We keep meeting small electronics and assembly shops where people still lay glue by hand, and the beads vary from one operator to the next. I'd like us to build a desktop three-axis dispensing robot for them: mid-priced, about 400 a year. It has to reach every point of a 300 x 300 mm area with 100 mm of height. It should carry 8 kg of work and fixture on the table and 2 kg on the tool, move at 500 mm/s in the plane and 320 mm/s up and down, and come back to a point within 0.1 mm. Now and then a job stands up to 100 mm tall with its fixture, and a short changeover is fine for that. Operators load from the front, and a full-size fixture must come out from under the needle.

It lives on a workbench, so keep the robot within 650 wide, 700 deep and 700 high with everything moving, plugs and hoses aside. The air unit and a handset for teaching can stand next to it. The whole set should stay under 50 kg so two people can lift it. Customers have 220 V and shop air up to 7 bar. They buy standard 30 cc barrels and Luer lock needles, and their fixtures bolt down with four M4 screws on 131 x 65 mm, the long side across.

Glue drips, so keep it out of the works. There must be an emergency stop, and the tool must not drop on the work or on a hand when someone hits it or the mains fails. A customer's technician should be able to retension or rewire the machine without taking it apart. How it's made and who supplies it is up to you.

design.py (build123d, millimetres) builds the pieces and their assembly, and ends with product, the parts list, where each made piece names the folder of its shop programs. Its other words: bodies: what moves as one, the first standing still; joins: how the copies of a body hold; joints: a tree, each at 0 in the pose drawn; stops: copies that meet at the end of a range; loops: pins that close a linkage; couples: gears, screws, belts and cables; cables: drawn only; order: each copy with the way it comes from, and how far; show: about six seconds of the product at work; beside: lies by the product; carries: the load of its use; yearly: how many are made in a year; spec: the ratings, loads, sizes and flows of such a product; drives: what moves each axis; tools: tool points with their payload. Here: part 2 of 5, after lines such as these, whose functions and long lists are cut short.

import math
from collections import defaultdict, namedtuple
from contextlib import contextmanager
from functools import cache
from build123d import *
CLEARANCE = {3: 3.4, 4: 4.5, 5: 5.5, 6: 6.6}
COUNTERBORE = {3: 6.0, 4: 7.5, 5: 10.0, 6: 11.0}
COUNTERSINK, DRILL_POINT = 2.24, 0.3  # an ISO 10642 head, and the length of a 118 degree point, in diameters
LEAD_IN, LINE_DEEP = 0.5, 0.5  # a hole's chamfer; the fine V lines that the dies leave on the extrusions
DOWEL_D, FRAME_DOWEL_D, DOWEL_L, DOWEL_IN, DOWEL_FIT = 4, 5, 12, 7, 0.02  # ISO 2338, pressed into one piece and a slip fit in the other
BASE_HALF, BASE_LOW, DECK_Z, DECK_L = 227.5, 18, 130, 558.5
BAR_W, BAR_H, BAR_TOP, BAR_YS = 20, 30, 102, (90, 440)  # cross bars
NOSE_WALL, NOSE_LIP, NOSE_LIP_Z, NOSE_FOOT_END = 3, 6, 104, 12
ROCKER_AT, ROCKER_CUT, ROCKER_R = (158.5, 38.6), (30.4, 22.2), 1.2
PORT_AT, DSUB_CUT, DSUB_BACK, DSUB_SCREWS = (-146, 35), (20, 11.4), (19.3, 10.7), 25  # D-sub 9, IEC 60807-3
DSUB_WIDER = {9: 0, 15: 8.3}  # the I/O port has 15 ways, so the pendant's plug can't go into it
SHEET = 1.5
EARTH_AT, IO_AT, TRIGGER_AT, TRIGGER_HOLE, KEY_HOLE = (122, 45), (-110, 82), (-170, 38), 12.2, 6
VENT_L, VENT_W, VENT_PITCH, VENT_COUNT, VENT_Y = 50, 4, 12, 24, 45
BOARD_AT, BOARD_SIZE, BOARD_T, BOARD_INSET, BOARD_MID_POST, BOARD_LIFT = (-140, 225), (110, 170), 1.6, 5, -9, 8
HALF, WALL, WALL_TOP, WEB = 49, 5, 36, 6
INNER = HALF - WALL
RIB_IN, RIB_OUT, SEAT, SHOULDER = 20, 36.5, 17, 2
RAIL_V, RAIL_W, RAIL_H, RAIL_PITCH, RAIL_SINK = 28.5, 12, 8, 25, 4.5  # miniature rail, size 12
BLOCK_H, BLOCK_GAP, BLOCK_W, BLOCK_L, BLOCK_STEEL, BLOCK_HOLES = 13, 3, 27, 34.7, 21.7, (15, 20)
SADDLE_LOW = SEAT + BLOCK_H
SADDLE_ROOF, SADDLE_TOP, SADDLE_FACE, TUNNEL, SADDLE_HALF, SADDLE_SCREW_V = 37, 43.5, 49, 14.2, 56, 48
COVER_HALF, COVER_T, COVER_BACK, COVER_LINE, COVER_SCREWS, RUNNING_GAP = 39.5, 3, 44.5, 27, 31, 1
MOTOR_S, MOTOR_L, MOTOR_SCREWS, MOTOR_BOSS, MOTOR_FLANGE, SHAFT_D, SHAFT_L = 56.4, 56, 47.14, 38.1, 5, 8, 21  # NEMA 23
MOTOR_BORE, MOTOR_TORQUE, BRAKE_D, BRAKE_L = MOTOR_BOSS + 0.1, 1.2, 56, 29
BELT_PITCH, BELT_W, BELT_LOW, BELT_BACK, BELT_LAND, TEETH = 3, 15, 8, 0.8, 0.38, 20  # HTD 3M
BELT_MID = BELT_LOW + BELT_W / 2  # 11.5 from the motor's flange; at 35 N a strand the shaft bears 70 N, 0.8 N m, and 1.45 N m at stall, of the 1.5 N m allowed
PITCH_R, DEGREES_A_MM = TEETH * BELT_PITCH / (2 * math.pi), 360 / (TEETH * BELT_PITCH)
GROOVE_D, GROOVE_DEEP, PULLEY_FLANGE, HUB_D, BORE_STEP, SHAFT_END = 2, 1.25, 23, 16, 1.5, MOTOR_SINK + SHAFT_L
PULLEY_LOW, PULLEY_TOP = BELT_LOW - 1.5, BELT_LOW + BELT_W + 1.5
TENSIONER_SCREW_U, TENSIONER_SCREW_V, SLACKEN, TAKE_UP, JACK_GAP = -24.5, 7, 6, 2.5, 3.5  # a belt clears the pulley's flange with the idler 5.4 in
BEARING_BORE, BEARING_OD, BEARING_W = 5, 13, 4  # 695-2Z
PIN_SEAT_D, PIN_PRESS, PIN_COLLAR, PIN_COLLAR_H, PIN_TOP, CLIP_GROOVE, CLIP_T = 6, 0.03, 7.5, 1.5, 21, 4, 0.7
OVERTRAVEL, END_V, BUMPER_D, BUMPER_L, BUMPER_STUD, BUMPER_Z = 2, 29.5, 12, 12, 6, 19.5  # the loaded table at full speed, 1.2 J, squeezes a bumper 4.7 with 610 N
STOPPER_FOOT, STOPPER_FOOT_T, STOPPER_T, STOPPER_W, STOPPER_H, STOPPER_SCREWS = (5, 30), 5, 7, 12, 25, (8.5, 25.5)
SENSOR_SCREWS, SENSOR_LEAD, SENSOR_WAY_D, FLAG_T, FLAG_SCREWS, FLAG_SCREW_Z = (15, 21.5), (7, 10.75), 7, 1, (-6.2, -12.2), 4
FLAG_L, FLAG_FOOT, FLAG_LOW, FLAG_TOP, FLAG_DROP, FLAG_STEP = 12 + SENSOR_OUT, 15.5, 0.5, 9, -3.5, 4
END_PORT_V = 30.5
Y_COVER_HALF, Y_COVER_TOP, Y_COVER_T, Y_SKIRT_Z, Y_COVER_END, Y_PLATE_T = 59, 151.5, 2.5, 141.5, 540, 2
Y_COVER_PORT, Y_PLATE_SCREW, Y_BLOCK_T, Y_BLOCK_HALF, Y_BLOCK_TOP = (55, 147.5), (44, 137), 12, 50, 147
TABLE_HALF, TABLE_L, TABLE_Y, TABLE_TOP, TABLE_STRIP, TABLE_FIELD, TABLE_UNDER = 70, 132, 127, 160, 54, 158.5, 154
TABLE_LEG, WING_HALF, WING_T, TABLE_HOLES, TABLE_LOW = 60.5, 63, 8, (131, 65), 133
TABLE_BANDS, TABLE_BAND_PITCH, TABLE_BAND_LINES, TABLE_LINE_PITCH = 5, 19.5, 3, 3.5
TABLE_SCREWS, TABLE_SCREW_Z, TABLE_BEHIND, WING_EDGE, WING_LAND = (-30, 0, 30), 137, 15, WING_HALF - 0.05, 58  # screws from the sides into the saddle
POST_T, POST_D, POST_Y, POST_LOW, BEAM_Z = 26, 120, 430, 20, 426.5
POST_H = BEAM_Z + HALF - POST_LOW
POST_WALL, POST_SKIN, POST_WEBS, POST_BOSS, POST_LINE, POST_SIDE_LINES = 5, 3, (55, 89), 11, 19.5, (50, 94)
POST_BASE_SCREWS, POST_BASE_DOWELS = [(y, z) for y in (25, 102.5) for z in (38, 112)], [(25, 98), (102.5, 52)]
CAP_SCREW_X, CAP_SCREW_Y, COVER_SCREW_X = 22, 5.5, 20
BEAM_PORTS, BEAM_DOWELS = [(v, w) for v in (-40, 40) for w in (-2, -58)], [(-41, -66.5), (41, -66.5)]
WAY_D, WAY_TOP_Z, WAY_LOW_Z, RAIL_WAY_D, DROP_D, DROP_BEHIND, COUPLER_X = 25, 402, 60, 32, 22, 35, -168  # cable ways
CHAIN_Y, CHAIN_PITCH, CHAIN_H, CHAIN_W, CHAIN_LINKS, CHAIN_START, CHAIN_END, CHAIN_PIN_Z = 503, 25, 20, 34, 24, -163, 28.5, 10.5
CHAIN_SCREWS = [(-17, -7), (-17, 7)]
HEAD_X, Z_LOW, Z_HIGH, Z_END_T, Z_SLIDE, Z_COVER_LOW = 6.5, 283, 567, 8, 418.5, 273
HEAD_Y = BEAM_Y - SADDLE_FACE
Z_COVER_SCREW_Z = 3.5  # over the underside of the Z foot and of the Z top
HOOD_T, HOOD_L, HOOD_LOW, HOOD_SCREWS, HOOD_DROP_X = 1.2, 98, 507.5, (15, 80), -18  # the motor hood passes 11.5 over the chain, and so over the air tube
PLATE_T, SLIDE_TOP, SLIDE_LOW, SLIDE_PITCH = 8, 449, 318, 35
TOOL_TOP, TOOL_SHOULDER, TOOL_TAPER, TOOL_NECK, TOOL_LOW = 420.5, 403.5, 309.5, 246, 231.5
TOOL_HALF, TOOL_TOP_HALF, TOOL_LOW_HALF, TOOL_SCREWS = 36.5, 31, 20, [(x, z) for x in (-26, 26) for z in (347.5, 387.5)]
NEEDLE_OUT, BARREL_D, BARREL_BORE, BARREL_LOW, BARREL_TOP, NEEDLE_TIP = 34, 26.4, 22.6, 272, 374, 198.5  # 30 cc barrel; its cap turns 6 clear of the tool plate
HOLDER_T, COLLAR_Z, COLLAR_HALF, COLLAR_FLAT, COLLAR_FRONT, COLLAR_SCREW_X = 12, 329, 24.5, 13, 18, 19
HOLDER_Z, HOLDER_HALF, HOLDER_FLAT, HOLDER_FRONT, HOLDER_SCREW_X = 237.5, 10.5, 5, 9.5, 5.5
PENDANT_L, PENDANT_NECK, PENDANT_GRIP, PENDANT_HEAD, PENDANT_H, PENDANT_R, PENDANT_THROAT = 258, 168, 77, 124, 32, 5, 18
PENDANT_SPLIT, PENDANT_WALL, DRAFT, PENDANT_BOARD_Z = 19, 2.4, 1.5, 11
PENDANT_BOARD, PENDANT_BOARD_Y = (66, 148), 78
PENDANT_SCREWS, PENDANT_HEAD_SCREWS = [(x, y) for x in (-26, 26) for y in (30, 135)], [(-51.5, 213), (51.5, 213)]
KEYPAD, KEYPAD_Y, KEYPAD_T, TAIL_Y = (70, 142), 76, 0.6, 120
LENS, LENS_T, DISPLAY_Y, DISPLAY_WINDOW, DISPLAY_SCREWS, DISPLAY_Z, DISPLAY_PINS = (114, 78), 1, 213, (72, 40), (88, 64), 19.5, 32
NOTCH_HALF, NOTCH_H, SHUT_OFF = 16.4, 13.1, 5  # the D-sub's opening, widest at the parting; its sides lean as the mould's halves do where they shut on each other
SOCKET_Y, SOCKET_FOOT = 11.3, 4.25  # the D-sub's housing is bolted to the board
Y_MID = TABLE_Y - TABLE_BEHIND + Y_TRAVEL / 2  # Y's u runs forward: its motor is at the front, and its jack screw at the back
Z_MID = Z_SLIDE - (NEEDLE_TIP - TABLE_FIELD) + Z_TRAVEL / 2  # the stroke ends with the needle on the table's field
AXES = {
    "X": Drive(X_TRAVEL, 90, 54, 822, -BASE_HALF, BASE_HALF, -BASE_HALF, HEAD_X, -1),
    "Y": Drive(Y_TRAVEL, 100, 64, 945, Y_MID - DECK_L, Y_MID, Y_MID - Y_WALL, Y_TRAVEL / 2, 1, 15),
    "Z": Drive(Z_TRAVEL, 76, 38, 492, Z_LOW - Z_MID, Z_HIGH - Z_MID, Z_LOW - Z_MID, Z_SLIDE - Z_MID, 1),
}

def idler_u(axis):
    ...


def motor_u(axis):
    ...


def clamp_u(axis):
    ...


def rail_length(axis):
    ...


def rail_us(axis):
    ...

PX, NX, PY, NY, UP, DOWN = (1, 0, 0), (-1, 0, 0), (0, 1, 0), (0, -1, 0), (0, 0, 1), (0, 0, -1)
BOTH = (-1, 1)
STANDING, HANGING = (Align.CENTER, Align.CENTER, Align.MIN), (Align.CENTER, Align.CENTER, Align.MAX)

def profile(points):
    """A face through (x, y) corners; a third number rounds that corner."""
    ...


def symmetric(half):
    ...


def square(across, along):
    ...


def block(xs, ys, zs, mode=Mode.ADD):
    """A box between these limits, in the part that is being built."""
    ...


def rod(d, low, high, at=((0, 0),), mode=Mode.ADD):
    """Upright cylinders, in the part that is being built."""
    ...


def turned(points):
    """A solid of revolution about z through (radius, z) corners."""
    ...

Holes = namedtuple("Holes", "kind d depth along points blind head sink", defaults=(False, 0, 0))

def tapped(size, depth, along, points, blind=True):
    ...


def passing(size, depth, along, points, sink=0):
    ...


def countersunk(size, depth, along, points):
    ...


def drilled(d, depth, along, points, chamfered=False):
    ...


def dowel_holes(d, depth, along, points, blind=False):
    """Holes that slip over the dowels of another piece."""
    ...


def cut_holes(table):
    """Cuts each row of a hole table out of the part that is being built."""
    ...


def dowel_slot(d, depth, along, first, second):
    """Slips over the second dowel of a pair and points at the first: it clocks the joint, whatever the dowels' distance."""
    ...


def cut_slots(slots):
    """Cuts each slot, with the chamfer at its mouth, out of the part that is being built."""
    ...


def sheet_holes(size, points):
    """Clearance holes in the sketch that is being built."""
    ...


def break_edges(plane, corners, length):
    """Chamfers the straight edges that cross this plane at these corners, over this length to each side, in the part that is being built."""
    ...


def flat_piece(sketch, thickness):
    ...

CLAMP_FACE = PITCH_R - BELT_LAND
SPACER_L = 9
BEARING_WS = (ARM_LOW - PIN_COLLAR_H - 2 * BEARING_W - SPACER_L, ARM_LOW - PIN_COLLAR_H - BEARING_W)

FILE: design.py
STOP_BLOCK_HOLES = {
    "channel": passing(3, STOPPER_FOOT_T, DOWN, [(u, 0, STOPPER_FOOT_T) for u in STOPPER_SCREWS]),
    "bumper": tapped(4, STOPPER_T, PX, [(BUMPER_L, 0, BUMPER_Z)], blind=False),
}


def make_stop_block():
    """It stands on a rail's seat; x = 0 is the face of its bumper."""
    with BuildPart() as part:
        block(STOPPER_FOOT, (-STOPPER_W / 2, STOPPER_W / 2), (0, STOPPER_FOOT_T))
        block((BUMPER_L, BUMPER_L + STOPPER_T), (-STOPPER_W / 2, STOPPER_W / 2), (STOPPER_FOOT_T, STOPPER_H))
        cut_holes(STOP_BLOCK_HOLES)
    return part.part


def make_home_flag():
    """Its foot lies on the saddle's end, x = 0, and its blade enters the sensor's slot."""
    t = FLAG_T
    with BuildPart() as part:
        with BuildSketch(Plane.XY.offset(FLAG_LOW)):
            add(profile([(0, -FLAG_FOOT), (0, t / 2, 2 * t), (FLAG_L, t / 2), (FLAG_L, -t / 2), (t, -t / 2, t), (t, -FLAG_FOOT)]))
        extrude(amount=FLAG_TOP - FLAG_LOW)
        block((FLAG_STEP, FLAG_L), (-t / 2, t / 2), (FLAG_DROP, FLAG_LOW))
        cut_holes({"saddle": passing(3, t, PX, [(0, y, FLAG_SCREW_Z) for y in FLAG_SCREWS])})
    return part.part


# ======================================================================== Y cover and table (z from the bench)
Y_COVER_L = Y_COVER_END - 2 * Y_PLATE_T
Y_COVER_HOLES = {
    **{name: tapped(3, 8, (0, way, 0), [(s * Y_COVER_PORT[0], y, Y_COVER_PORT[1]) for s in BOTH]) for name, way, y in (("front", 1, 0), ("rear", -1, Y_COVER_L))},
    "tensioner": drilled(KEY_HOLE, Y_COVER_T, DOWN, [(s * TENSIONER_SCREW_V, Y_MID - idler_u("Y") - TENSIONER_SCREW_U - Y_PLATE_T, Y_COVER_TOP) for s in BOTH], chamfered=True),  # a key reaches the lock screws here
}


def y_cover_section():
    boss, skirt, under = Y_COVER_PORT[0] - 3.5, Y_COVER_HALF - 2, Y_COVER_PORT[1] - 3.5
    return Plane.XZ * profile(symmetric([(Y_COVER_HALF, Y_COVER_TOP, 1), (Y_COVER_HALF, Y_SKIRT_Z, 0.6), (skirt, Y_SKIRT_Z, 0.6), (skirt, under, 0.6), (boss, under, 2), (boss, Y_COVER_TOP - Y_COVER_T, 1)]))


def make_y_cover():
    with BuildPart() as part:
        extrude(y_cover_section(), amount=Y_COVER_L, dir=PY)
        cut_holes(Y_COVER_HOLES)
    return part.part


def y_end_plate_flat():
    with BuildSketch() as flat:
        add(profile(symmetric([(Y_COVER_HALF, DECK_Z + 0.2), (Y_COVER_HALF, Y_COVER_TOP, 1)])))
        sheet_holes(3, symmetric([Y_COVER_PORT]))
        sheet_holes(4, symmetric([Y_PLATE_SCREW]))
    return flat.sketch


def make_y_end_plate():
    return flat_piece(y_end_plate_flat(), Y_PLATE_T)


Y_BLOCK_LOW, Y_BLOCK_STEP, Y_BLOCK_FOOT = BAR_TOP + SEAT, DECK_Z + 0.5, INNER - LEAD_IN
Y_BLOCK_RELIEF = (RAIL_V - RAIL_W / 2 + 1, Y_BLOCK_LOW + SHOULDER + 0.3)
Y_TONGUE, Y_BUMPER_X = (7, 112), 19  # the tongue reaches down between the ribs for the jack screw
Y_END_BLOCK_HOLES = {
    "housing": passing(4, Y_BLOCK_TOP - Y_BLOCK_LOW, DOWN, [(s * END_V, Y_BLOCK_T / 2, Y_BLOCK_TOP) for s in BOTH], 10),
    "jack": passing(4, Y_BLOCK_T, PY, [(0, 0, BAR_TOP + BELT_MID)], Y_BLOCK_T - POST_WALL),
    "bumper": tapped(4, Y_BLOCK_T, PY, [(Y_BUMPER_X, 0, Y_BLOCK_LOW + BUMPER_Z)], blind=False),
    "end plate": tapped(4, Y_BLOCK_T, PY, [(x, 0, z) for x, z in symmetric([Y_PLATE_SCREW])], blind=False),
}


def make_y_end_block():
    with BuildPart() as part:
        with BuildSketch(Plane.XZ):
            add(profile(symmetric([(Y_BLOCK_HALF, Y_BLOCK_TOP), (Y_BLOCK_HALF, Y_BLOCK_STEP), (Y_BLOCK_FOOT, Y_BLOCK_STEP), (Y_BLOCK_FOOT, Y_BLOCK_LOW),
                                   (Y_BLOCK_RELIEF[0], Y_BLOCK_LOW), Y_BLOCK_RELIEF, (Y_TONGUE[0], Y_BLOCK_RELIEF[1]), Y_TONGUE])))
        extrude(amount=-Y_BLOCK_T)
        cut_holes(Y_END_BLOCK_HOLES)
    return part.part


TABLE_STEP = BAR_TOP + SADDLE_LOW + WING_T
TABLE_HOLE_TABLE = {
    "jig": tapped(4, 10, DOWN, [(x, y, TABLE_TOP) for x, y in square(*TABLE_HOLES)]),
    **{name: passing(3, TABLE_HALF - WING_HALF, (-s, 0, 0), [(s * TABLE_HALF, y - TABLE_BEHIND, TABLE_SCREW_Z) for y in TABLE_SCREWS], 3.5) for name, s in (("left leg", -1), ("right leg", 1))},
}


def table_section(stock=0):
    """It bridges the cover; a milled step inside each leg rests on the saddle."""
    step, wall = TABLE_STEP - stock, WING_HALF - stock
    mouth = [(wall, TABLE_LOW, 0.4)] if stock else [(wall + LEAD_IN, TABLE_LOW), (wall, TABLE_LOW + LEAD_IN)]
    with BuildSketch(Plane.XZ) as section:
        add(profile(symmetric([(TABLE_STRIP - 1.5, TABLE_FIELD), (TABLE_STRIP, TABLE_TOP), (TABLE_HALF, TABLE_TOP, 0.6), (TABLE_HALF, TABLE_LOW, 0.5), *mouth,
                               (wall, step), (TABLE_LEG, step), (TABLE_LEG, TABLE_UNDER, 1)])))
        with Locations((0, TABLE_FIELD)), GridLocations(TABLE_BAND_PITCH, 1, TABLE_BANDS, 1), GridLocations(TABLE_LINE_PITCH, 1, TABLE_BAND_LINES, 1):
            RegularPolygon(LINE_DEEP, 4, mode=Mode.SUBTRACT)
    return section.sketch


def make_table():
    with BuildPart() as part:
        extrude(table_section(), amount=TABLE_L / 2, both=True)
        cut_holes(TABLE_HOLE_TABLE)
    return part.part


# ======================================================================== bridge
def post_section(side):
    """Origin at the inner front edge; side is 1 on the right and -1 on the left."""
    a, b, boss = POST_WALL, POST_T - POST_SKIN, POST_T - POST_BOSS
    front, rear = POST_WEBS
    chambers = [[(a, a, 1), (boss, a, 1), (boss, POST_BOSS, 1), (b, POST_BOSS, 1), (b, front, 1), (a, front, 1)],
                [(a, front + POST_SKIN, 1), (b, front + POST_SKIN, 1), (b, rear, 1), (a, rear, 1)],
                [(a, rear + POST_SKIN, 1), (b, rear + POST_SKIN, 1), (b, POST_D - POST_BOSS, 1), (boss, POST_D - POST_BOSS, 1), (boss, POST_D - a, 1), (a, POST_D - a, 1)]]
    lines = [(POST_LINE, 0), (POST_LINE, POST_D), *((x, y) for x in (0, POST_T) for y in POST_SIDE_LINES)]
    with BuildSketch() as section:
        with Locations((side * POST_T / 2, POST_D / 2)):
            RectangleRounded(POST_T, POST_D, 0.8)
        for chamber in chambers:
            add(profile([(side * x, y, r) for x, y, r in chamber]), mode=Mode.SUBTRACT)
        with Locations(*[(side * x, y) for x, y in lines]):
            RegularPolygon(LINE_DEEP, 4, mode=Mode.SUBTRACT)
    return section.sketch


POST_DOWELS = [[(0, y, z - POST_LOW) for y, z in POST_BASE_DOWELS], [(0, COVER_BACK - w, BEAM_Z - POST_LOW + v) for v, w in BEAM_DOWELS]]  # a pair at each joint


def post_slots(side):
    return [dowel_slot(FRAME_DOWEL_D, POST_WALL, (side, 0, 0), *pair) for pair in POST_DOWELS]


def post_holes(side):
    inward, mid = (-side, 0, 0), BEAM_Z - POST_LOW
    base = [(y, z - POST_LOW) for y, z in POST_BASE_SCREWS]
    beam = [(COVER_BACK - w, mid + v) for v, w in BEAM_PORTS]
    caps = [(side * CAP_SCREW_X, y) for y in (CAP_SCREW_Y, POST_D - CAP_SCREW_Y)]
    table = {
        "access": drilled(COUNTERBORE[6], POST_SKIN, inward, [(side * POST_T, y, z) for y, z in base + beam], chamfered=True),
        "base": passing(6, POST_WALL, inward, [(side * POST_WALL, y, z) for y, z in base]),
        "beam": passing(6, POST_WALL, inward, [(side * POST_WALL, y, z) for y, z in beam]),
        "dowels": dowel_holes(FRAME_DOWEL_D, POST_WALL, (side, 0, 0), [first for first, _ in POST_DOWELS]),
        "cover": tapped(4, POST_BOSS, PY, [(side * COVER_SCREW_X, 0, mid + s * COVER_SCREWS / 2) for s in BOTH], blind=False),
        "top cap": tapped(3, 8, DOWN, [(x, y, POST_H) for x, y in caps]),
        "bottom cap": tapped(3, 8, UP, [(x, y, 0) for x, y in caps]),
    }
    if side < 0:
        table["jack access"] = drilled(8, POST_SKIN, inward, [(-POST_T, COVER_BACK - BELT_MID, mid)], chamfered=True)
        table["jack"] = passing(4, POST_WALL, inward, [(-POST_WALL, COVER_BACK - BELT_MID, mid)])
        table["cables"] = drilled(WAY_D, POST_WALL, NX, [(0, CHAIN_Y - POST_Y, z - POST_LOW) for z in (WAY_LOW_Z, WAY_TOP_Z)], chamfered=True)
    return table


def post(side):
    with BuildPart() as part:
        extrude(post_section(side), amount=POST_H)
        break_edges(Plane.XZ, [(x, z) for x in (0, side * POST_T) for z in (0, POST_H)], POST_D)
        cut_holes(post_holes(side))
        cut_slots(post_slots(side))
    return part.part


def make_left_post():
    return post(-1)


def make_right_post():
    return post(1)


CAP_POINTS = [(CAP_SCREW_X - POST_T / 2, s * (POST_D / 2 - CAP_SCREW_Y)) for s in BOTH]


def post_cap_flat():
    with BuildSketch() as flat:
        RectangleRounded(POST_T, POST_D, 1)
        sheet_holes(3, CAP_POINTS)
    return flat.sketch


def make_post_cap():
    return flat_piece(post_cap_flat(), SHEET)


def cover_section():
    """For X and Z; its back lies on z = 0."""
    with BuildSketch(Plane.YZ) as section:
        add(profile(symmetric([(COVER_HALF, 0, 0.4), (COVER_HALF, COVER_T, 2)])))
        with Locations(*[(s * COVER_LINE, COVER_T) for s in BOTH]):
            RegularPolygon(LINE_DEEP, 4, mode=Mode.SUBTRACT)
    return section.sketch


X_COVER_ENDS = (-BASE_HALF - POST_T, BASE_HALF + POST_T)
Z_COVER_ENDS = (Z_COVER_LOW - Z_MID, Z_HIGH + Z_END_T - Z_MID)

def key_holes(axis):
    """A key reaches the tensioner's lock screws through these holes in the X or Z cover."""
    return drilled(KEY_HOLE, COVER_T, DOWN, [(idler_u(axis) + TENSIONER_SCREW_U, s * TENSIONER_SCREW_V, COVER_T) for s in BOTH], chamfered=True)


X_COVER_HOLES = {
    "posts": passing(4, COVER_T, DOWN, [(u, v, COVER_T) for u, v in square(2 * (BASE_HALF + COVER_SCREW_X), COVER_SCREWS)]),
    "tensioner": key_holes("X"),
}
Z_COVER_HOLES = {  # flush, for the slide plate to pass
    "ends": countersunk(3, COVER_T, DOWN, [(z + Z_COVER_SCREW_Z - Z_MID, s * COVER_SCREWS / 2, COVER_T) for z in (Z_LOW - Z_END_T, Z_HIGH) for s in BOTH]),
    "tensioner": key_holes("Z"),
}


def cover(ends, table):
    with BuildPart() as part:
        extrude(Pos(ends[0], 0, 0) * cover_section(), amount=ends[1] - ends[0], dir=PX)
        cut_holes(table)
    return part.part


def make_x_cover():
    with BuildPart() as part:
        add(cover(X_COVER_ENDS, X_COVER_HOLES))
        break_edges(Plane.XZ, [(x, z) for x in X_COVER_ENDS for z in (0, COVER_T)], COVER_HALF)
    return part.part


def make_z_cover():
    return cover(Z_COVER_ENDS, Z_COVER_HOLES)


# ======================================================================== head (y from the Z housing's back)
Z_END_SCREWS = [(s * END_PORT_V, -SEAT / 2) for s in BOTH]
Z_END_COVER = tapped(3, 8, PY, [(s * COVER_SCREWS / 2, -COVER_BACK, Z_COVER_SCREW_Z) for s in BOTH])
HOOD_IN = HALF - HOOD_T
Z_TOP_OUTLINE = symmetric([(HALF, -COVER_BACK, 2), (HALF, -4), (HOOD_IN, -1), (HOOD_IN, HOOD_L - HOOD_T - 0.3, 2)])
Z_FOOT_OUTLINE = symmetric([(HALF, -COVER_BACK, 2), (HALF, 0, 1)])
Z_TOP_HOLES = {
    "housing": passing(4, Z_END_T, DOWN, [(x, y, Z_END_T) for x, y in Z_END_SCREWS], 4.2),
    "chain": tapped(3, Z_END_T, DOWN, [(CHAIN_END + x, CHAIN_Y - HEAD_Y + y, Z_END_T) for x, y in CHAIN_SCREWS], blind=False),
    "cables": drilled(WAY_D, Z_END_T, DOWN, [(HOOD_DROP_X, CHAIN_Y - HEAD_Y, Z_END_T)], chamfered=True),
    "cover": Z_END_COVER,
    **{name: tapped(3, 8, (-s, 0, 0), [(s * HOOD_IN, y, Z_END_T / 2) for y in HOOD_SCREWS]) for name, s in (("hood, left", -1), ("hood, right", 1))},
}
Z_FOOT_HOLES = {
    "housing": passing(4, Z_END_T, UP, [(x, y, 0) for x, y in Z_END_SCREWS], 4.2),
    "jack": passing(4, Z_END_T, UP, [(0, -BELT_MID, 0)], 4.2),
    "cover": Z_END_COVER,
}


def plate(outline, thickness, table):
    with BuildPart() as part:
        with BuildSketch():
            add(profile(outline))
        extrude(amount=thickness)
        cut_holes(table)
    return part.part


def make_z_top():
    return plate(Z_TOP_OUTLINE, Z_END_T, Z_TOP_HOLES)


def make_z_foot():
    return plate(Z_FOOT_OUTLINE, Z_END_T, Z_FOOT_HOLES)


HOOD_H, HOOD_FRONT, HOOD_RELIEF, HOOD_VENT = Z_HIGH + Z_END_T - HOOD_LOW, 0.5, 0.6, (60, 30, 9, 5)  # vents: length, middle height, pitch, count
HOOD_BEND = 2 * HOOD_T  # outside radius


def make_motor_hood():
    """A folded tray under the Z motor: floor, two sides and a vented back."""
    t, back, end = HOOD_T, HOOD_L - HOOD_BEND - HOOD_RELIEF, HALF - HOOD_BEND - HOOD_RELIEF
    with BuildPart() as part:
        with BuildSketch(Plane.XZ.offset(-HOOD_FRONT)):
            add(profile(symmetric([(HOOD_IN, t, t), (HOOD_IN, HOOD_H), (HALF, HOOD_H), (HALF, 0, HOOD_BEND)])))
        extrude(amount=HOOD_FRONT - back)
        with BuildSketch(Plane.YZ):
            add(profile([(back, 0), (HOOD_L, 0, HOOD_BEND), (HOOD_L, HOOD_H), (HOOD_L - t, HOOD_H), (HOOD_L - t, t, t), (back, t)]))
        extrude(amount=end, both=True)
        with BuildSketch(Plane.XZ.offset(-HOOD_L)):
            with Locations((0, HOOD_VENT[1])), GridLocations(1, HOOD_VENT[2], 1, HOOD_VENT[3]):
                SlotOverall(HOOD_VENT[0], VENT_W)
        extrude(amount=t, mode=Mode.SUBTRACT)
        cut_holes({s: passing(3, t, (-s, 0, 0), [(s * HALF, y, HOOD_H - Z_END_T / 2) for y in HOOD_SCREWS]) for s in BOTH})
    return part.part


# The two plates lie with their backs on z = 0; y is the height above the bench.
SLIDE_OUTLINE = symmetric([(SADDLE_HALF, SLIDE_TOP, 0.5), (SADDLE_HALF, SLIDE_LOW, 0.5)])
SLIDE_ROWS = [Z_SLIDE + (0.5 - k) * SLIDE_PITCH for k in range(4)]
SLIDE_PLATE_HOLES = {
    "saddle": passing(5, PLATE_T, DOWN, [(s * SADDLE_SCREW_V, z, PLATE_T) for s in BOTH for z in SLIDE_ROWS[:2]], 5),
    "high setting": passing(5, PLATE_T, DOWN, [(s * SADDLE_SCREW_V, z, PLATE_T) for s in BOTH for z in SLIDE_ROWS[2:]], 5),  # these lift the tool for tall work
    "tool plate": countersunk(5, PLATE_T, UP, [(x, z, 0) for x, z in TOOL_SCREWS]),
}
TOOL_OUTLINE = symmetric([(TOOL_TOP_HALF, TOOL_TOP, 1), (TOOL_TOP_HALF, TOOL_SHOULDER + 5, 10), (TOOL_HALF, TOOL_SHOULDER - 0.5, 1), (TOOL_HALF, TOOL_TAPER), (TOOL_LOW_HALF, TOOL_NECK, 20), (TOOL_LOW_HALF, TOOL_LOW, 0.5)])
TOOL_PLATE_HOLES = {
    "slide plate": tapped(5, PLATE_T, DOWN, [(x, z, PLATE_T) for x, z in TOOL_SCREWS], blind=False),
    "collar": countersunk(4, PLATE_T, UP, [(s * COLLAR_SCREW_X, COLLAR_Z + HOLDER_T / 2, 0) for s in BOTH]),
    "holder": countersunk(4, PLATE_T, UP, [(s * HOLDER_SCREW_X, HOLDER_Z + HOLDER_T / 2, 0) for s in BOTH]),
}


def make_slide_plate():
    return plate(SLIDE_OUTLINE, PLATE_T, SLIDE_PLATE_HOLES)


def make_tool_plate():
    return plate(TOOL_OUTLINE, PLATE_T, TOOL_PLATE_HOLES)


# Collar and holder stand about the needle's axis.
COLLAR_BORE, LOCK_SCREW_L = BARREL_D + 0.2, 10
COLLAR_OUTLINE = symmetric([(COLLAR_HALF, NEEDLE_OUT), (COLLAR_HALF, -5.5), (COLLAR_FLAT, -COLLAR_FRONT)])
HOLDER_OUTLINE = symmetric([(HOLDER_HALF, NEEDLE_OUT), (HOLDER_HALF, -4), (HOLDER_FLAT, -HOLDER_FRONT)])
COLLAR_HOLES = {
    "tool plate": tapped(4, 9.2, NY, [(s * COLLAR_SCREW_X, NEEDLE_OUT, HOLDER_T / 2) for s in BOTH]),
    "lock screw": tapped(4, COLLAR_FRONT - COLLAR_BORE / 2 + 0.3, PY, [(0, -COLLAR_FRONT, HOLDER_T / 2)], blind=False),
}
HOLDER_HOLES = {
    "tool plate": tapped(4, 9.2, NY, [(s * HOLDER_SCREW_X, NEEDLE_OUT, HOLDER_T / 2) for s in BOTH]),
    "adapter": drilled(6.2, HOLDER_T, DOWN, [(0, 0, HOLDER_T)], chamfered=True),
}


def make_barrel_collar():
    with BuildPart() as part:
        with BuildSketch():
            add(profile(COLLAR_OUTLINE))
        extrude(amount=HOLDER_T)
        with Locations((0, 0, HOLDER_T)):
            CounterSinkHole(COLLAR_BORE / 2, COLLAR_BORE / 2 + LEAD_IN, counter_sink_angle=90)
        cut_holes(COLLAR_HOLES)
    return part.part


def make_needle_holder():
    return plate(HOLDER_OUTLINE, HOLDER_T, HOLDER_HOLES)


# ======================================================================== pendant
LEAN, SHUT_LEAN = (math.tan(math.radians(angle)) for angle in (DRAFT, SHUT_OFF))
PORT_Z = PENDANT_BOARD_Z + BOARD_T + 6.25


def pendant_body(inset, low, high):
    """The T-shaped outline, drawn in by inset, between two heights on one side of the parting; it leans away from there by the draft."""
    def section(z):
        i = inset + LEAN * abs(z - PENDANT_SPLIT)
        grip, head, r = PENDANT_GRIP / 2 - i, PENDANT_HEAD / 2 - i, PENDANT_R - i
        return Pos(0, 0, z) * profile(symmetric([(grip, i, r), (grip, PENDANT_NECK + i, PENDANT_THROAT + i), (head, PENDANT_NECK + i, r), (head, PENDANT_L - i, r)]))
    return Solid.make_loft([section(z).outer_wire() for z in (low, high)], ruled=True)


def pendant_hollow(floor):
    """The room inside a shell, rounded where its wall meets its floor."""
    with BuildPart() as room:
        add(pendant_body(PENDANT_WALL, *sorted((floor, PENDANT_SPLIT))))
        fillet(room.edges().filter_by_position(Axis.Z, floor - 0.01, floor + 0.01), PENDANT_WALL / 2)
    return room.part


def pendant_notch(way):
    """A shell's half of the opening for the D-sub socket; way is 1 for the top shell and -1 for the bottom one."""
    end = PORT_Z + way * NOTCH_H / 2
    with BuildPart() as notch:
        with BuildSketch(Plane.XZ):
            add(profile(symmetric([(NOTCH_HALF, PENDANT_SPLIT), (NOTCH_HALF - SHUT_LEAN * abs(end - PENDANT_SPLIT), end)])))
        extrude(amount=2 * PENDANT_WALL, both=True)
    return notch.part


def drafted(d, root, tip, points, mode=Mode.ADD, blend=0):
    """Bosses or core pins of diameter d at the tip, one degree thicker toward the root, where a boss blends into its wall."""
    high = abs(tip - root)
    r = d / 2 + high * math.tan(math.radians(1))
    foot = [(0, -0.2), (r + 2 * blend, -0.2), (r + 2 * blend, 0), (r, 0, blend)] if blend else [(0, 0), (r, 0)]
    pin = turned([*foot, (d / 2, high), (0, high)])
    with Locations(*[Plane(origin=(x, y, root), z_dir=(0, 0, tip - root)) for x, y in points]):
        add(pin, mode=mode)


WELL_D, WELL_TOP, SHANK_D, SHANK_TOP, BOSS_BLEND = 6.2, PENDANT_BOARD_Z - 2.2, 3.2, 21, 0.6


def make_pendant_bottom():
    with BuildPart() as part:
        add(pendant_body(0, 0, PENDANT_SPLIT))
        chamfer(part.faces().sort_by(Axis.Z)[0].edges(), 1.5)
        add(pendant_hollow(PENDANT_WALL), mode=Mode.SUBTRACT)
        screws = PENDANT_SCREWS + PENDANT_HEAD_SCREWS
        drafted(WELL_D + 3.4, PENDANT_WALL, PENDANT_BOARD_Z, screws, blend=BOSS_BLEND)
        drafted(WELL_D, 0, WELL_TOP, screws, Mode.SUBTRACT)
        rod(SHANK_D, WELL_TOP, PENDANT_BOARD_Z, screws, Mode.SUBTRACT)
        add(pendant_notch(-1), mode=Mode.SUBTRACT)
    return part.part


DISPLAY_POINTS = [(x, DISPLAY_Y + y) for x, y in square(*DISPLAY_SCREWS)]


def make_pendant_top():
    roof = PENDANT_H - PENDANT_WALL
    with BuildPart() as part:
        add(pendant_body(0, PENDANT_SPLIT, PENDANT_H))
        chamfer(part.faces().sort_by(Axis.Z)[-1].edges(), 1)
        add(pendant_hollow(roof), mode=Mode.SUBTRACT)
        for points, d, tip in ((PENDANT_SCREWS, 5.6, PENDANT_BOARD_Z + BOARD_T), (PENDANT_HEAD_SCREWS, 5.6, PENDANT_BOARD_Z), (DISPLAY_POINTS, 4.6, DISPLAY_Z + BOARD_T)):
            drafted(d, roof, tip, points, blend=BOSS_BLEND)
        drafted(SHANK_D, PENDANT_BOARD_Z, SHANK_TOP, PENDANT_SCREWS + PENDANT_HEAD_SCREWS, Mode.SUBTRACT)  # the step stiffens the long cores
        for points, hole, start in ((PENDANT_SCREWS + PENDANT_HEAD_SCREWS, 2.2, SHANK_TOP), (DISPLAY_POINTS, 1.6, DISPLAY_Z + BOARD_T)):  # cored for thread-forming screws
            drafted(hole, start, roof - 1, points, Mode.SUBTRACT)
        for size, y, depth in ((KEYPAD, KEYPAD_Y, KEYPAD_T), (LENS, DISPLAY_Y, LENS_T)):
            with BuildSketch(Plane.XY.offset(PENDANT_H)):
                with Locations((0, y)):
                    RectangleRounded(size[0] + 0.6, size[1] + 0.6, 2.3)
            extrude(amount=-depth, mode=Mode.SUBTRACT)
        with BuildSketch(Plane.XY.offset(roof)):
            with Locations((0, DISPLAY_Y)):
                RectangleRounded(*DISPLAY_WINDOW, 1.5)
            with Locations((0, TAIL_Y)):  # for the keypad's tail
                SlotOverall(24, 3)
        extrude(amount=PENDANT_WALL, mode=Mode.SUBTRACT)
        add(pendant_notch(1), mode=Mode.SUBTRACT)
    return part.part


def pendant_lens_flat():
    with BuildSketch() as flat:
        RectangleRounded(*LENS, 2)
    return flat.sketch


def make_pendant_lens():
    return flat_piece(pendant_lens_flat(), LENS_T)


SOCKET_POINTS = [(s * DSUB_SCREWS / 2, SOCKET_Y) for s in BOTH]


def make_pendant_board():
    with BuildPart() as part:
        with BuildSketch():
            with Locations((0, PENDANT_BOARD_Y)):
                Rectangle(*PENDANT_BOARD)
            with Locations(*PENDANT_SCREWS, *SOCKET_POINTS):
                Circle(1.6, mode=Mode.SUBTRACT)
        extrude(amount=BOARD_T)
    return part.part


# ======================================================================== standard parts: a screw's origin is under its head
CAP_HEAD, KEY = {3: 5.5, 4: 7, 5: 8.5, 6: 10}, {3: 2.5, 4: 3, 5: 4, 6: 5}  # ISO 4762
BUTTON_HEAD, SMALL_KEY = {3: (5.7, 1.65), 4: (7.6, 2.2)}, {3: 2, 4: 2.5, 5: 3, 6: 4}  # ISO 7380, ISO 10642

TAPPING_HEAD = {2.2: (4.2, 1.8), 2.9: (5.5, 2.4)}
NUT = {3: (5.5, 2.4), 4: (7, 3.2)}  # ISO 4032
WASHER_T, LOCK_WASHER_T, SET_SCREW_L = 0.8, 0.5, 3


def hexagon(across, low, high, at=((0, 0),), mode=Mode.ADD):
    """Upright hexagons with their flats toward x, in the part that is being built."""
    with Locations(*[(x, y, low) for x, y in at]):
        add(Solid.extrude(profile([(across / math.sqrt(3) * math.sin(k * math.pi / 3), across / math.sqrt(3) * math.cos(k * math.pi / 3)) for k in range(6)]), (0, 0, high - low)), mode=mode)


def shank(d, length):
    return [(0, -length), (0.4 * d, -length), (d / 2, 0.1 * d - length)]


def socket_screw(outline, key, top, depth):
    with BuildPart() as part:
        add(turned([*outline, (0, top)]))
        hexagon(key, top - depth, top, mode=Mode.SUBTRACT)
    return part.part


def make_cap_screw(d, length):
    r = CAP_HEAD[d] / 2
    return socket_screw([*shank(d, length), (d / 2, 0), (r, 0), (r, 0.9 * d), (r - 0.1 * d, d)], KEY[d], d, d / 2)


def make_button_screw(d, length):
    head, high = BUTTON_HEAD[d]
    return socket_screw([*shank(d, length), (d / 2, 0), (head / 2, 0), (head / 2, 0.25 * high), (0.38 * head, high, 0.3 * d)], SMALL_KEY[d], high, 0.65 * high)


def make_countersunk_screw(d, length):
    r = COUNTERSINK * d / 2
    return socket_screw([*shank(d, length), (d / 2, d / 2 - r), (r, 0)], SMALL_KEY[d], 0, 0.44 * d)


def make_set_screw():
    return socket_screw([*shank(3, SET_SCREW_L), (1.5, 0)], 1.5, 0, 1.5)


def make_tapping_screw(d, length):
    head, high = TAPPING_HEAD[d]
    with BuildPart() as part:
        add(turned([(0, -length), (0.1 * d, -length), (d / 2, 0.8 * d - length), (d / 2, 0), (head / 2, 0), (head / 2, 0.55 * high), (head / 3, high), (0, high)]))
        for across, along in ((0.2 * d, d), (d, 0.2 * d)):
            block((-across / 2, across / 2), (-along / 2, along / 2), (high / 2, high), Mode.SUBTRACT)
    return part.part


def make_nut(d):
    with BuildPart() as part:
        hexagon(NUT[d][0], 0, NUT[d][1])
        rod(d, 0, NUT[d][1], mode=Mode.SUBTRACT)
    return part.part


def ring(outside, bore, high):
    return turned([(bore / 2, 0), (outside / 2, 0), (outside / 2, high), (bore / 2, high)])


def make_washer():
    return ring(9, 4.3, WASHER_T)


def make_lock_washer():
    with BuildPart() as part:
        add(ring(8, 4.3, LOCK_WASHER_T))
        with PolarLocations(4, 11):
            Box(2, 0.7, LOCK_WASHER_T, align=STANDING, mode=Mode.SUBTRACT)
    return part.part


def make_dowel(d):
    r = d / 2
    return turned([(0, 0), (r - 0.4, 0), (r, 0.4), (r, DOWEL_L - 0.4), (r - 0.4, DOWEL_L), (0, DOWEL_L)])


def make_e_clip():
    with BuildPart() as part:
        add(ring(9, CLIP_GROOVE, CLIP_T))
        with BuildSketch():
            add(profile([(0, -1.67), (1.2, -1.67), (5, -2.6), (5, 2.6), (1.2, 1.67), (0, 1.67)]))
        extrude(amount=CLIP_T, mode=Mode.SUBTRACT)
    return part.part


def make_inner_ring():
    return ring(7.6, BEARING_BORE, BEARING_W)


def make_outer_ring():
    return ring(BEARING_OD, 7.7, BEARING_W)


# ======================================================================== bought drive parts
RAIL_WAIST, RAIL_PLAY, BLOCK_THREAD = 10, 0.03, 3.5
MOTOR_PLUG, MOTOR_PLUG_W, MOTOR_BOSS_H, SHAFT_FLAT, SHAFT_FLAT_L = MOTOR_S / 2 + 6, -46, 1.6, 3.5, 15
BELT_TOOTH = [(-0.95, 0), (-0.5, 1.1), (0.5, 1.1), (0.95, 0)]
SENSOR_EAR, SENSOR_TAIL, SENSOR_PLUG, BEARING_PRESS = 2, 4, (5, 4.2, 6), 0.012
BRAKE_PLUG_AT, BRAKE_PLUG = (6, 22, -MOTOR_L - BRAKE_L), (8, 6, 6)


def rail_section(play=0):
    side, waist = RAIL_W / 2 + play, RAIL_WAIST / 2 + play
    return Plane.YZ * profile(symmetric([(side, 0), (side, 3.6), (waist, 4.6), (waist, 5.4), (side, 6.4), (side, RAIL_H + play)]))


def rail_holes(axis):
    return Holes("counterbored", 3.5, RAIL_H, DOWN, [(u, 0, RAIL_H) for u in rail_us(axis)], False, 6, RAIL_SINK)


def make_rail(axis):
    with BuildPart() as part:
        extrude(rail_section(), amount=rail_length(axis) / 2, both=True)
        cut_holes({"screws": rail_holes(axis)})
    return part.part


def make_carriage():
    """Its origin lies on the rail's underside."""
    with BuildPart() as part:
        block((-BLOCK_STEEL / 2, BLOCK_STEEL / 2), (-BLOCK_W / 2, BLOCK_W / 2), (BLOCK_GAP, BLOCK_H))
        block((-BLOCK_L / 2, BLOCK_L / 2), (0.3 - BLOCK_W / 2, BLOCK_W / 2 - 0.3), (BLOCK_GAP, BLOCK_H - 0.4))
        extrude(rail_section(RAIL_PLAY), amount=BLOCK_L / 2, both=True, mode=Mode.SUBTRACT)
        rod(3, BLOCK_H - BLOCK_THREAD, BLOCK_H, square(*BLOCK_HOLES), Mode.SUBTRACT)
    return part.part


MOTOR_HOLES = Holes("drilled", 5.1, MOTOR_FLANGE, UP, [(u, v, -MOTOR_FLANGE) for u, v in square(MOTOR_SCREWS, MOTOR_SCREWS)])


def make_motor():
    """Its flange's face lies on z = 0, and its socket looks to +y."""
    with BuildPart() as part:
        with BuildSketch():
            RectangleRounded(MOTOR_S, MOTOR_S, 4)
        extrude(amount=-MOTOR_FLANGE)
        with BuildSketch():
            Rectangle(MOTOR_S, MOTOR_S)
            with Locations(*square(MOTOR_S, MOTOR_S)):
                RectangleRounded(19, 19, 4.8, mode=Mode.SUBTRACT)
        extrude(amount=-MOTOR_L)
        rod(MOTOR_BOSS, 0, MOTOR_BOSS_H)
        rod(SHAFT_D + 0.06, -MOTOR_L, MOTOR_BOSS_H, mode=Mode.SUBTRACT)
        cut_holes({"screws": MOTOR_HOLES})
    return part.part


def make_motor_plug():
    with BuildPart() as part:
        block((-8, 8), (MOTOR_S / 2, MOTOR_PLUG), (MOTOR_PLUG_W - 5, MOTOR_PLUG_W + 5))
    return part.part


def small_plug(at, size):
    """A lead's plug, as far as it stands out under its socket."""
    with BuildPart() as part:
        with Locations(at):
            Box(*size, align=HANGING)
    return part.part


def make_brake_plug():
    return small_plug(BRAKE_PLUG_AT, BRAKE_PLUG)


def make_sensor_plug():
    return small_plug(SENSOR_LEAD, SENSOR_PLUG)


def make_motor_shaft():
    with BuildPart() as part:
        rod(SHAFT_D, 1 - MOTOR_L, SHAFT_L)
        chamfer(part.edges().sort_by(Axis.Z)[-1], LEAD_IN)
        block((SHAFT_FLAT, SHAFT_D), (-SHAFT_D, SHAFT_D), (SHAFT_L - SHAFT_FLAT_L, SHAFT_L), Mode.SUBTRACT)
    return part.part


def make_brake():
    """Coil housing, armature and friction plate, on the back of the Z motor."""
    r, low = BRAKE_D / 2, -MOTOR_L - BRAKE_L
    return turned([(0, -MOTOR_L), (r, -MOTOR_L), (r, -MOTOR_L - 4), (r - 6, -MOTOR_L - 4), (r - 6, -MOTOR_L - 8), (r, -MOTOR_L - 8), (r, low + 1), (r - 1, low), (0, low)])


def wheel():
    """Twenty HTD 3M grooves between two flanges."""
    with BuildPart() as part:
        with BuildSketch(Plane.XY.offset(PULLEY_LOW)):
            Circle(CLAMP_FACE)
            with PolarLocations(CLAMP_FACE, TEETH):
                SlotOverall(2 * GROOVE_DEEP, GROOVE_D, mode=Mode.SUBTRACT)
        extrude(amount=PULLEY_TOP - PULLEY_LOW)
        for low in (PULLEY_LOW, PULLEY_TOP - 1):
            rod(PULLEY_FLANGE, low, low + 1)
    return part.part


def make_pulley():
    """The step in its bore stops on the shaft's end, which sets the belt's plane; the set screws sit below the teeth, under the belt's middle."""
    with BuildPart() as part:
        add(wheel())
        rod(HUB_D, PULLEY_TOP, SHAFT_END + BORE_STEP)
        rod(SHAFT_D, PULLEY_LOW, SHAFT_END, mode=Mode.SUBTRACT)
        rod(SHAFT_D - 2 * BORE_STEP, SHAFT_END, SHAFT_END + BORE_STEP, mode=Mode.SUBTRACT)
        cut_holes({way: tapped(3, PITCH_R, way, [(0, 0, BELT_MID)], blind=False) for way in (PX, PY)})
    return part.part


def make_idler():
    with BuildPart() as part:
        add(wheel())
        rod(BEARING_OD - 2, PULLEY_LOW, PULLEY_TOP, mode=Mode.SUBTRACT)
        rod(BEARING_OD - BEARING_PRESS, PULLEY_LOW, BEARING_WS[0] + BEARING_W, mode=Mode.SUBTRACT)
        rod(BEARING_OD - BEARING_PRESS, BEARING_WS[1], PULLEY_TOP, mode=Mode.SUBTRACT)
    return part.part


def make_bearing_spacer():
    return ring(7, BEARING_BORE + 0.2, SPACER_L)


def make_belt(axis):
    """An endless belt; s runs along its pitch line from the clamp toward the motor."""
    motor, idler, length = motor_u(axis), idler_u(axis), AXES[axis].belt
    first, span, wrap = motor - clamp_u(axis), motor - idler, TEETH * BELT_PITCH / 2

    def at(s, inward):
        r, past = PITCH_R - inward, s - first
        turn = (min(max(past, 0), wrap) + min(max(past - wrap - span, 0), wrap)) / PITCH_R
        u = motor + min(past, 0) - min(max(past - wrap, 0), span) + max(past - 2 * wrap - span, 0)
        return u + r * math.sin(turn), r * math.cos(turn)

    teeth = [at((k + 0.5) * BELT_PITCH + s, BELT_LAND + high) for k in range(round(length / BELT_PITCH)) for s, high in BELT_TOOTH]
    with BuildPart() as part:
        with BuildSketch(Plane.XY.offset(BELT_LOW)):
            with Locations((idler + span / 2, 0)):
                SlotCenterToCenter(span, 2 * (PITCH_R + BELT_BACK))
            add(profile(teeth), mode=Mode.SUBTRACT)
        extrude(amount=BELT_W)
    return part.part


def make_bumper():
    return turned([*shank(4, BUMPER_STUD), (2, 0), (BUMPER_D / 2, 0), (BUMPER_D / 2, BUMPER_L, 1), (0, BUMPER_L)])


SENSOR_HOLES = passing(3, SENSOR_EAR, DOWN, [(u, 0, SENSOR_EAR) for u in SENSOR_SCREWS])


def make_home_sensor():
    with BuildPart() as part:
        block((4, 11), (-6.5, 6.5), (0, 15))
        block((4, 11), (-2.5, 2.5), (8.5, 15), Mode.SUBTRACT)
        block((11, 25), (-4, 4), (0, SENSOR_EAR))
        block((4, 11), (6.5, 13.5), (0, SENSOR_TAIL))
        cut_holes({"screws": SENSOR_HOLES})
    return part.part


# ---- Drag chain: a link runs from its holes at x = 0 to its pins, and bends toward +z
CHAIN_CHEEK, CHAIN_PLAY, CHAIN_PIN, CHAIN_BEND = 2, 0.2, 6, 30
CHAIN_OUTER = CHAIN_W / 2 - CHAIN_CHEEK
CHAIN_INNER = CHAIN_OUTER - CHAIN_PLAY - CHAIN_CHEEK
CHAIN_FLOOR = CHAIN_CHEEK - CHAIN_PIN_Z
TONGUE_HALF, TONGUE_ZS, TIE_X, TIE_W, TIE_T, GROMMET_WALL = 7, (-5, -2.6), -7.5, 3.6, 1, 1.5  # the leads are tied to a tongue in each end bracket


def cheeks(sketch, inside):
    """Two like side plates, in the part that is being built."""
    for y in (inside, -inside - CHAIN_CHEEK):
        extrude(Plane.XZ.offset(-y) * sketch, amount=CHAIN_CHEEK, dir=PY)


def chain_pins(x):
    with Locations(*[Plane(origin=(x, s * CHAIN_INNER, 0), z_dir=(0, s, 0)) for s in BOTH]):
        Cylinder(CHAIN_PIN / 2, CHAIN_W / 2 - CHAIN_INNER, align=STANDING)


def make_chain_link():
    r, pitch = CHAIN_H / 2, CHAIN_PITCH
    with BuildSketch() as outer:
        Circle(r)
        add(profile([(0, -r), (pitch - 2.5, -r), (pitch - 6, r), (0, r)]))
        with Locations((pitch, 0)):
            Circle(r + CHAIN_PLAY, mode=Mode.SUBTRACT)
        Circle((CHAIN_PIN + CHAIN_PLAY) / 2, mode=Mode.SUBTRACT)
    with BuildSketch() as inner:
        with Locations((pitch, 0)):
            Circle(r)
            Rectangle(pitch - r - 2 * CHAIN_PLAY, CHAIN_H, align=(Align.MAX, Align.CENTER))
    with BuildPart() as part:
        cheeks(outer.sketch, CHAIN_OUTER)
        cheeks(inner.sketch, CHAIN_INNER)
        for s in BOTH:
            block((r + 2 * CHAIN_PLAY, pitch - r - 2 * CHAIN_PLAY), (s * CHAIN_INNER, s * CHAIN_OUTER), (-r, r))
        block((7, 18), (-CHAIN_INNER, CHAIN_INNER), (r - CHAIN_CHEEK, r))
        block((7, 21), (-CHAIN_INNER, CHAIN_INNER), (-r, CHAIN_CHEEK - r))
        chain_pins(pitch)
    return part.part


CHAIN_BRACKET_HOLES = passing(3, CHAIN_CHEEK, DOWN, [(x, y, CHAIN_FLOOR) for x, y in CHAIN_SCREWS])


def chain_bracket(pinned, tail):
    r, inside = CHAIN_H / 2, CHAIN_INNER if pinned else CHAIN_OUTER
    with BuildSketch() as side:
        Circle(r)
        add(profile([(0, -r), (0, r), (-12, r, 6), (-18, 3), (18 - tail, 3, 8), (-tail, -CHAIN_PIN_Z), (-11, -CHAIN_PIN_Z), (-11, -r)]))
        if not pinned:
            Circle((CHAIN_PIN + CHAIN_PLAY) / 2, mode=Mode.SUBTRACT)
    with BuildPart() as part:
        cheeks(side.sketch, inside)
        block((-24, -11), (-inside, inside), (-CHAIN_PIN_Z, CHAIN_FLOOR))
        block((-13, -11), (-TONGUE_HALF, TONGUE_HALF), (CHAIN_FLOOR, TONGUE_ZS[1]))
        block((-11, -4), (-TONGUE_HALF, TONGUE_HALF), TONGUE_ZS)
        if pinned:
            chain_pins(0)
        cut_holes({"screws": CHAIN_BRACKET_HOLES})
    return part.part


def make_fixed_chain_end():
    return chain_bracket(True, 48)


def make_moving_chain_end():
    return chain_bracket(False, 41)


def make_cable_tie():
    xs, low, high = (TIE_X - TIE_W / 2, TIE_X + TIE_W / 2), TONGUE_ZS[0], -TONGUE_ZS[1]
    with BuildPart() as part:
        block(xs, (-TONGUE_HALF - TIE_T, TONGUE_HALF + TIE_T), (low - TIE_T, high + TIE_T))
        fillet(part.edges().filter_by(Axis.X), TIE_T)
        block(xs, (-TONGUE_HALF, TONGUE_HALF), (low, high), Mode.SUBTRACT)
        block((TIE_X - 3, TIE_X + 3), (-3, 3), (high + TIE_T, high + 5))
    return part.part


COUPLER, COUPLER_NOSE, COUPLER_WAY = (8.4, 16, 14), 7, (5.2, 12)  # two rows of five at 3 pitch; either half passes a grommet


def make_harness_socket():
    """It ends the leads that come up the post; the mating face lies on z = 0."""
    with BuildPart() as part:
        Box(*COUPLER, align=HANGING)
        Box(COUPLER[0] - 2, COUPLER[1] - 2, COUPLER_NOSE, align=HANGING, mode=Mode.SUBTRACT)
        Box(*COUPLER_WAY, 2 * COUPLER[2], mode=Mode.SUBTRACT)  # the contacts' cavities
    return part.part


def make_harness_plug():
    """It ends the leads that run in the chain."""
    with BuildPart() as part:
        Box(*COUPLER, align=STANDING)
        Box(COUPLER[0] - 2, COUPLER[1] - 2, COUPLER_NOSE, align=HANGING)
        block((COUPLER[0] / 2, COUPLER[0] / 2 + 2), (-2, 2), (-4, 6))  # latch
        Box(*COUPLER_WAY, 2 * COUPLER[2], mode=Mode.SUBTRACT)
    return part.part


CRADLE_T, CRADLE_W, CRADLE_GRIP = 1.5, 26, 0.1


def make_harness_clip():
    """Its foot sticks to the beam's floor, and its two jaws grip the socket."""
    (high, wide, length), t = COUPLER, CRADLE_T
    with BuildPart() as part:
        block((-high / 2 - t, -high / 2), (-CRADLE_W / 2, CRADLE_W / 2), (-length, 0))
        for s in BOTH:
            block((-high / 2, high / 2), (s * (wide / 2 - CRADLE_GRIP), s * (wide / 2 - CRADLE_GRIP + t)), (-length, 0))
    return part.part


GUIDE_D, GUIDE_W, GUIDE_T, GUIDE_SCREW, GUIDE_END = 8, 10, 1.2, 12, 17
GUIDE_Z = GUIDE_D / 2 + GUIDE_T


def make_tube_guide():
    """A P-clip, screwed shut; the air tube slides through it, along y."""
    with BuildPart() as part:
        with BuildSketch(Plane.XZ):
            Rectangle(GUIDE_END, 2 * GUIDE_T, align=Align.MIN)
            with Locations((0, GUIDE_Z)):
                Circle(GUIDE_Z)
                Circle(GUIDE_D / 2, mode=Mode.SUBTRACT)
        extrude(amount=GUIDE_W / 2, both=True)
        fillet(part.edges().filter_by(Axis.Z).group_by(Axis.X)[-1], 0.4 * GUIDE_W)
        rod(CLEARANCE[4], 0, 2 * GUIDE_T, [(GUIDE_SCREW, 0)], Mode.SUBTRACT)
    return part.part


def make_cover_plug():
    """Its face, z = 0, lies flush with the cover; an M3 screw turned into its middle draws it out."""
    r, low = KEY_HOLE / 2 + 0.02, -Y_COVER_T
    return turned([(0, low), (r, low), (r, -0.4), (r + 0.4, 0), (1.25, 0), (1.25, low + 0.5), (0, low + 0.5)])


def make_grommet(hole, wall):
    """Its groove runs from z = 0 into the wall."""
    r, t = hole / 2, GROMMET_WALL
    return turned([(r - t, -t, 0.6), (r + t, -t, 0.6), (r + t, 0), (r, 0), (r, wall), (r + t, wall), (r + t, wall + t, 0.6), (r - t, wall + t, 0.6)])


# ======================================================================== bought controls and sockets: the panel's face lies on z = 0
BEZEL_D, BEZEL_H, BARREL_THREAD, CONTROL_DEEP, BUTTON_D, BUTTON_TRAVEL = 29.5, 3.5, 22, 30, 20, 2
STOP_D, STOP_LOW, STOP_TOP, STOP_TRAVEL = 31, 7, 19, 3.5
RING_NUT, ROCKER_FACE, ROCKER_DEEP, ROCKER_TABS, TAB_L = (29, 5), (32, 25), 17, [(x, y) for y in (5.5, -5.5) for x in (10, 0)], 8
DSUB_FLANGE, DSUB_DEEP, JACK_POST_H, JACK_POST_THREAD, PLUG_FACE, PLUG_BACK, PLUG_END = (31, 12.5, 0.8), 11, 5, 6, 5.8, 24, 46
INLET_FLANGE, INLET_DEEP, INLET_TABS = (50, 36, 3), 24, {"L": (-7, -4), "N": (7, -4), "E": (0, 6)}  # IEC 60320 C14
TRIGGER_DEEP, TRIGGER_END, FAN_S, FAN_T, LUG_L, LUG_SHEET = 11.5, 37.5, 60, 25, 16, 0.8


def dsub_posts(ways=9):
    return [(s * (DSUB_SCREWS + DSUB_WIDER[ways]) / 2, 0) for s in BOTH]


def tabs(points, low, high, wide=4.8):
    """Blade terminals, in the part that is being built."""
    for x, y in points:
        block((x - 0.4, x + 0.4), (y - wide / 2, y + wide / 2), (low, high))


def control_body(bore, floor):
    r, thread, body = BEZEL_D / 2, BARREL_THREAD / 2, -CONTROL_DEEP + 4
    with BuildPart() as part:
        add(turned([(0, body), (thread - 1, body), (thread - 1, -14), (thread, -14), (thread, 0), (r, 0), (r, 1.2), (r - 2.5, BEZEL_H, 1), (bore / 2, BEZEL_H), (bore / 2, floor), (0, floor)]))
        block((-6, 6), (-5, 5), (-CONTROL_DEEP, body))
    return part.part


def make_button_body():
    return control_body(BUTTON_D + 0.3, -4 - BUTTON_TRAVEL)


def make_button_cap():
    return turned([(0, -4), (BUTTON_D / 2, -4), (BUTTON_D / 2, BEZEL_H, 0.8), (0, BEZEL_H)])


def make_stop_body():
    return control_body(16.3, -6 - STOP_TRAVEL)


def make_stop_head():
    return turned([(0, -6), (8, -6), (8, STOP_LOW), (STOP_D / 2, STOP_LOW, 1), (STOP_D / 2, STOP_TOP - 2, 4.5), (6, STOP_TOP, 20), (0, STOP_TOP)])


def make_ring_nut():
    with BuildPart() as part:
        add(ring(RING_NUT[0], BARREL_THREAD, RING_NUT[1]))
        with PolarLocations(RING_NUT[0] / 2 + 0.5, 8):
            Cylinder(2, RING_NUT[1], align=STANDING, mode=Mode.SUBTRACT)
    return part.part


def make_rocker_body():
    half = ROCKER_CUT[0] / 2
    with BuildPart() as part:
        with BuildSketch():
            RectangleRounded(*ROCKER_FACE, 1)
        extrude(amount=2.2)
        with BuildSketch():
            RectangleRounded(ROCKER_CUT[0] - 0.2, ROCKER_CUT[1] - 0.2, 0.4)
        extrude(amount=-ROCKER_DEEP)
        for s in BOTH:  # the catches that snap in behind the wall
            extrude(Plane.XZ * profile([(s * (half - 1), -NOSE_WALL), (s * (half + 0.6), -NOSE_WALL), (s * (half - 1), -NOSE_WALL - 9)]), amount=6, both=True)
            block((s * (half - 2.4), s * (half - 1.1)), (-6.5, 6.5), (-NOSE_WALL - 8, -0.5), Mode.SUBTRACT)
        block((-11.2, 11.2), (-8.7, 8.7), (-6, 2.2), Mode.SUBTRACT)
        tabs(ROCKER_TABS, -ROCKER_DEEP - TAB_L, -ROCKER_DEEP, 6.3)
    return part.part


def rocker(length, width, low):
    with BuildPart() as part:
        with BuildSketch(Plane.XZ):
            add(profile([(-length / 2, low), (length / 2, low), (length / 2, 2.8), (0, 3.4, 20), (2 - length / 2, 7, 0.6), (-length / 2, 2.2)]))
        extrude(amount=width / 2, both=True)
    return part.part


def make_rocker():
    return rocker(22, 17, -6)


def d_shell(grown, ways=9):
    """The keyed outline of a D-sub shell."""
    out = grown + DSUB_WIDER[ways] / 2
    return profile(symmetric([(8.4 + out, 4 + grown, 2), (7 + out, -4 - grown, 2)]))


def dsub_front(ways=9):
    long_row = (ways + 1) // 2
    with BuildPart() as part:
        with BuildSketch():
            RectangleRounded(DSUB_FLANGE[0] + DSUB_WIDER[ways], DSUB_FLANGE[1], 1)
        extrude(amount=DSUB_FLANGE[2])
        extrude(d_shell(0, ways), amount=PLUG_FACE + 0.8, dir=UP)
        rod(1.1, 2, PLUG_FACE + 0.8, [(2.77 * (k - (long_row - 1 - row) / 2), 1.42 - 2.84 * row) for row in (0, 1) for k in range(long_row - row)], Mode.SUBTRACT)
    return part.part


def make_dsub_socket(ways):
    cups = 6.3 + DSUB_WIDER[ways] / 2
    with BuildPart() as part:
        add(dsub_front(ways))
        with BuildSketch():
            RectangleRounded(DSUB_BACK[0] + DSUB_WIDER[ways], DSUB_BACK[1], 2.5)
        extrude(amount=3 - DSUB_DEEP)
        block((-cups, cups), (-2.2, 2.2), (-DSUB_DEEP, 3 - DSUB_DEEP))
        rod(3.1, 0, DSUB_FLANGE[2], dsub_posts(ways), Mode.SUBTRACT)
    return part.part


def make_jack_post():
    with BuildPart() as part:
        hexagon(4.8, 0, JACK_POST_H)
        rod(3, -JACK_POST_THREAD, 0)
        rod(3, 1, JACK_POST_H, mode=Mode.SUBTRACT)
    return part.part
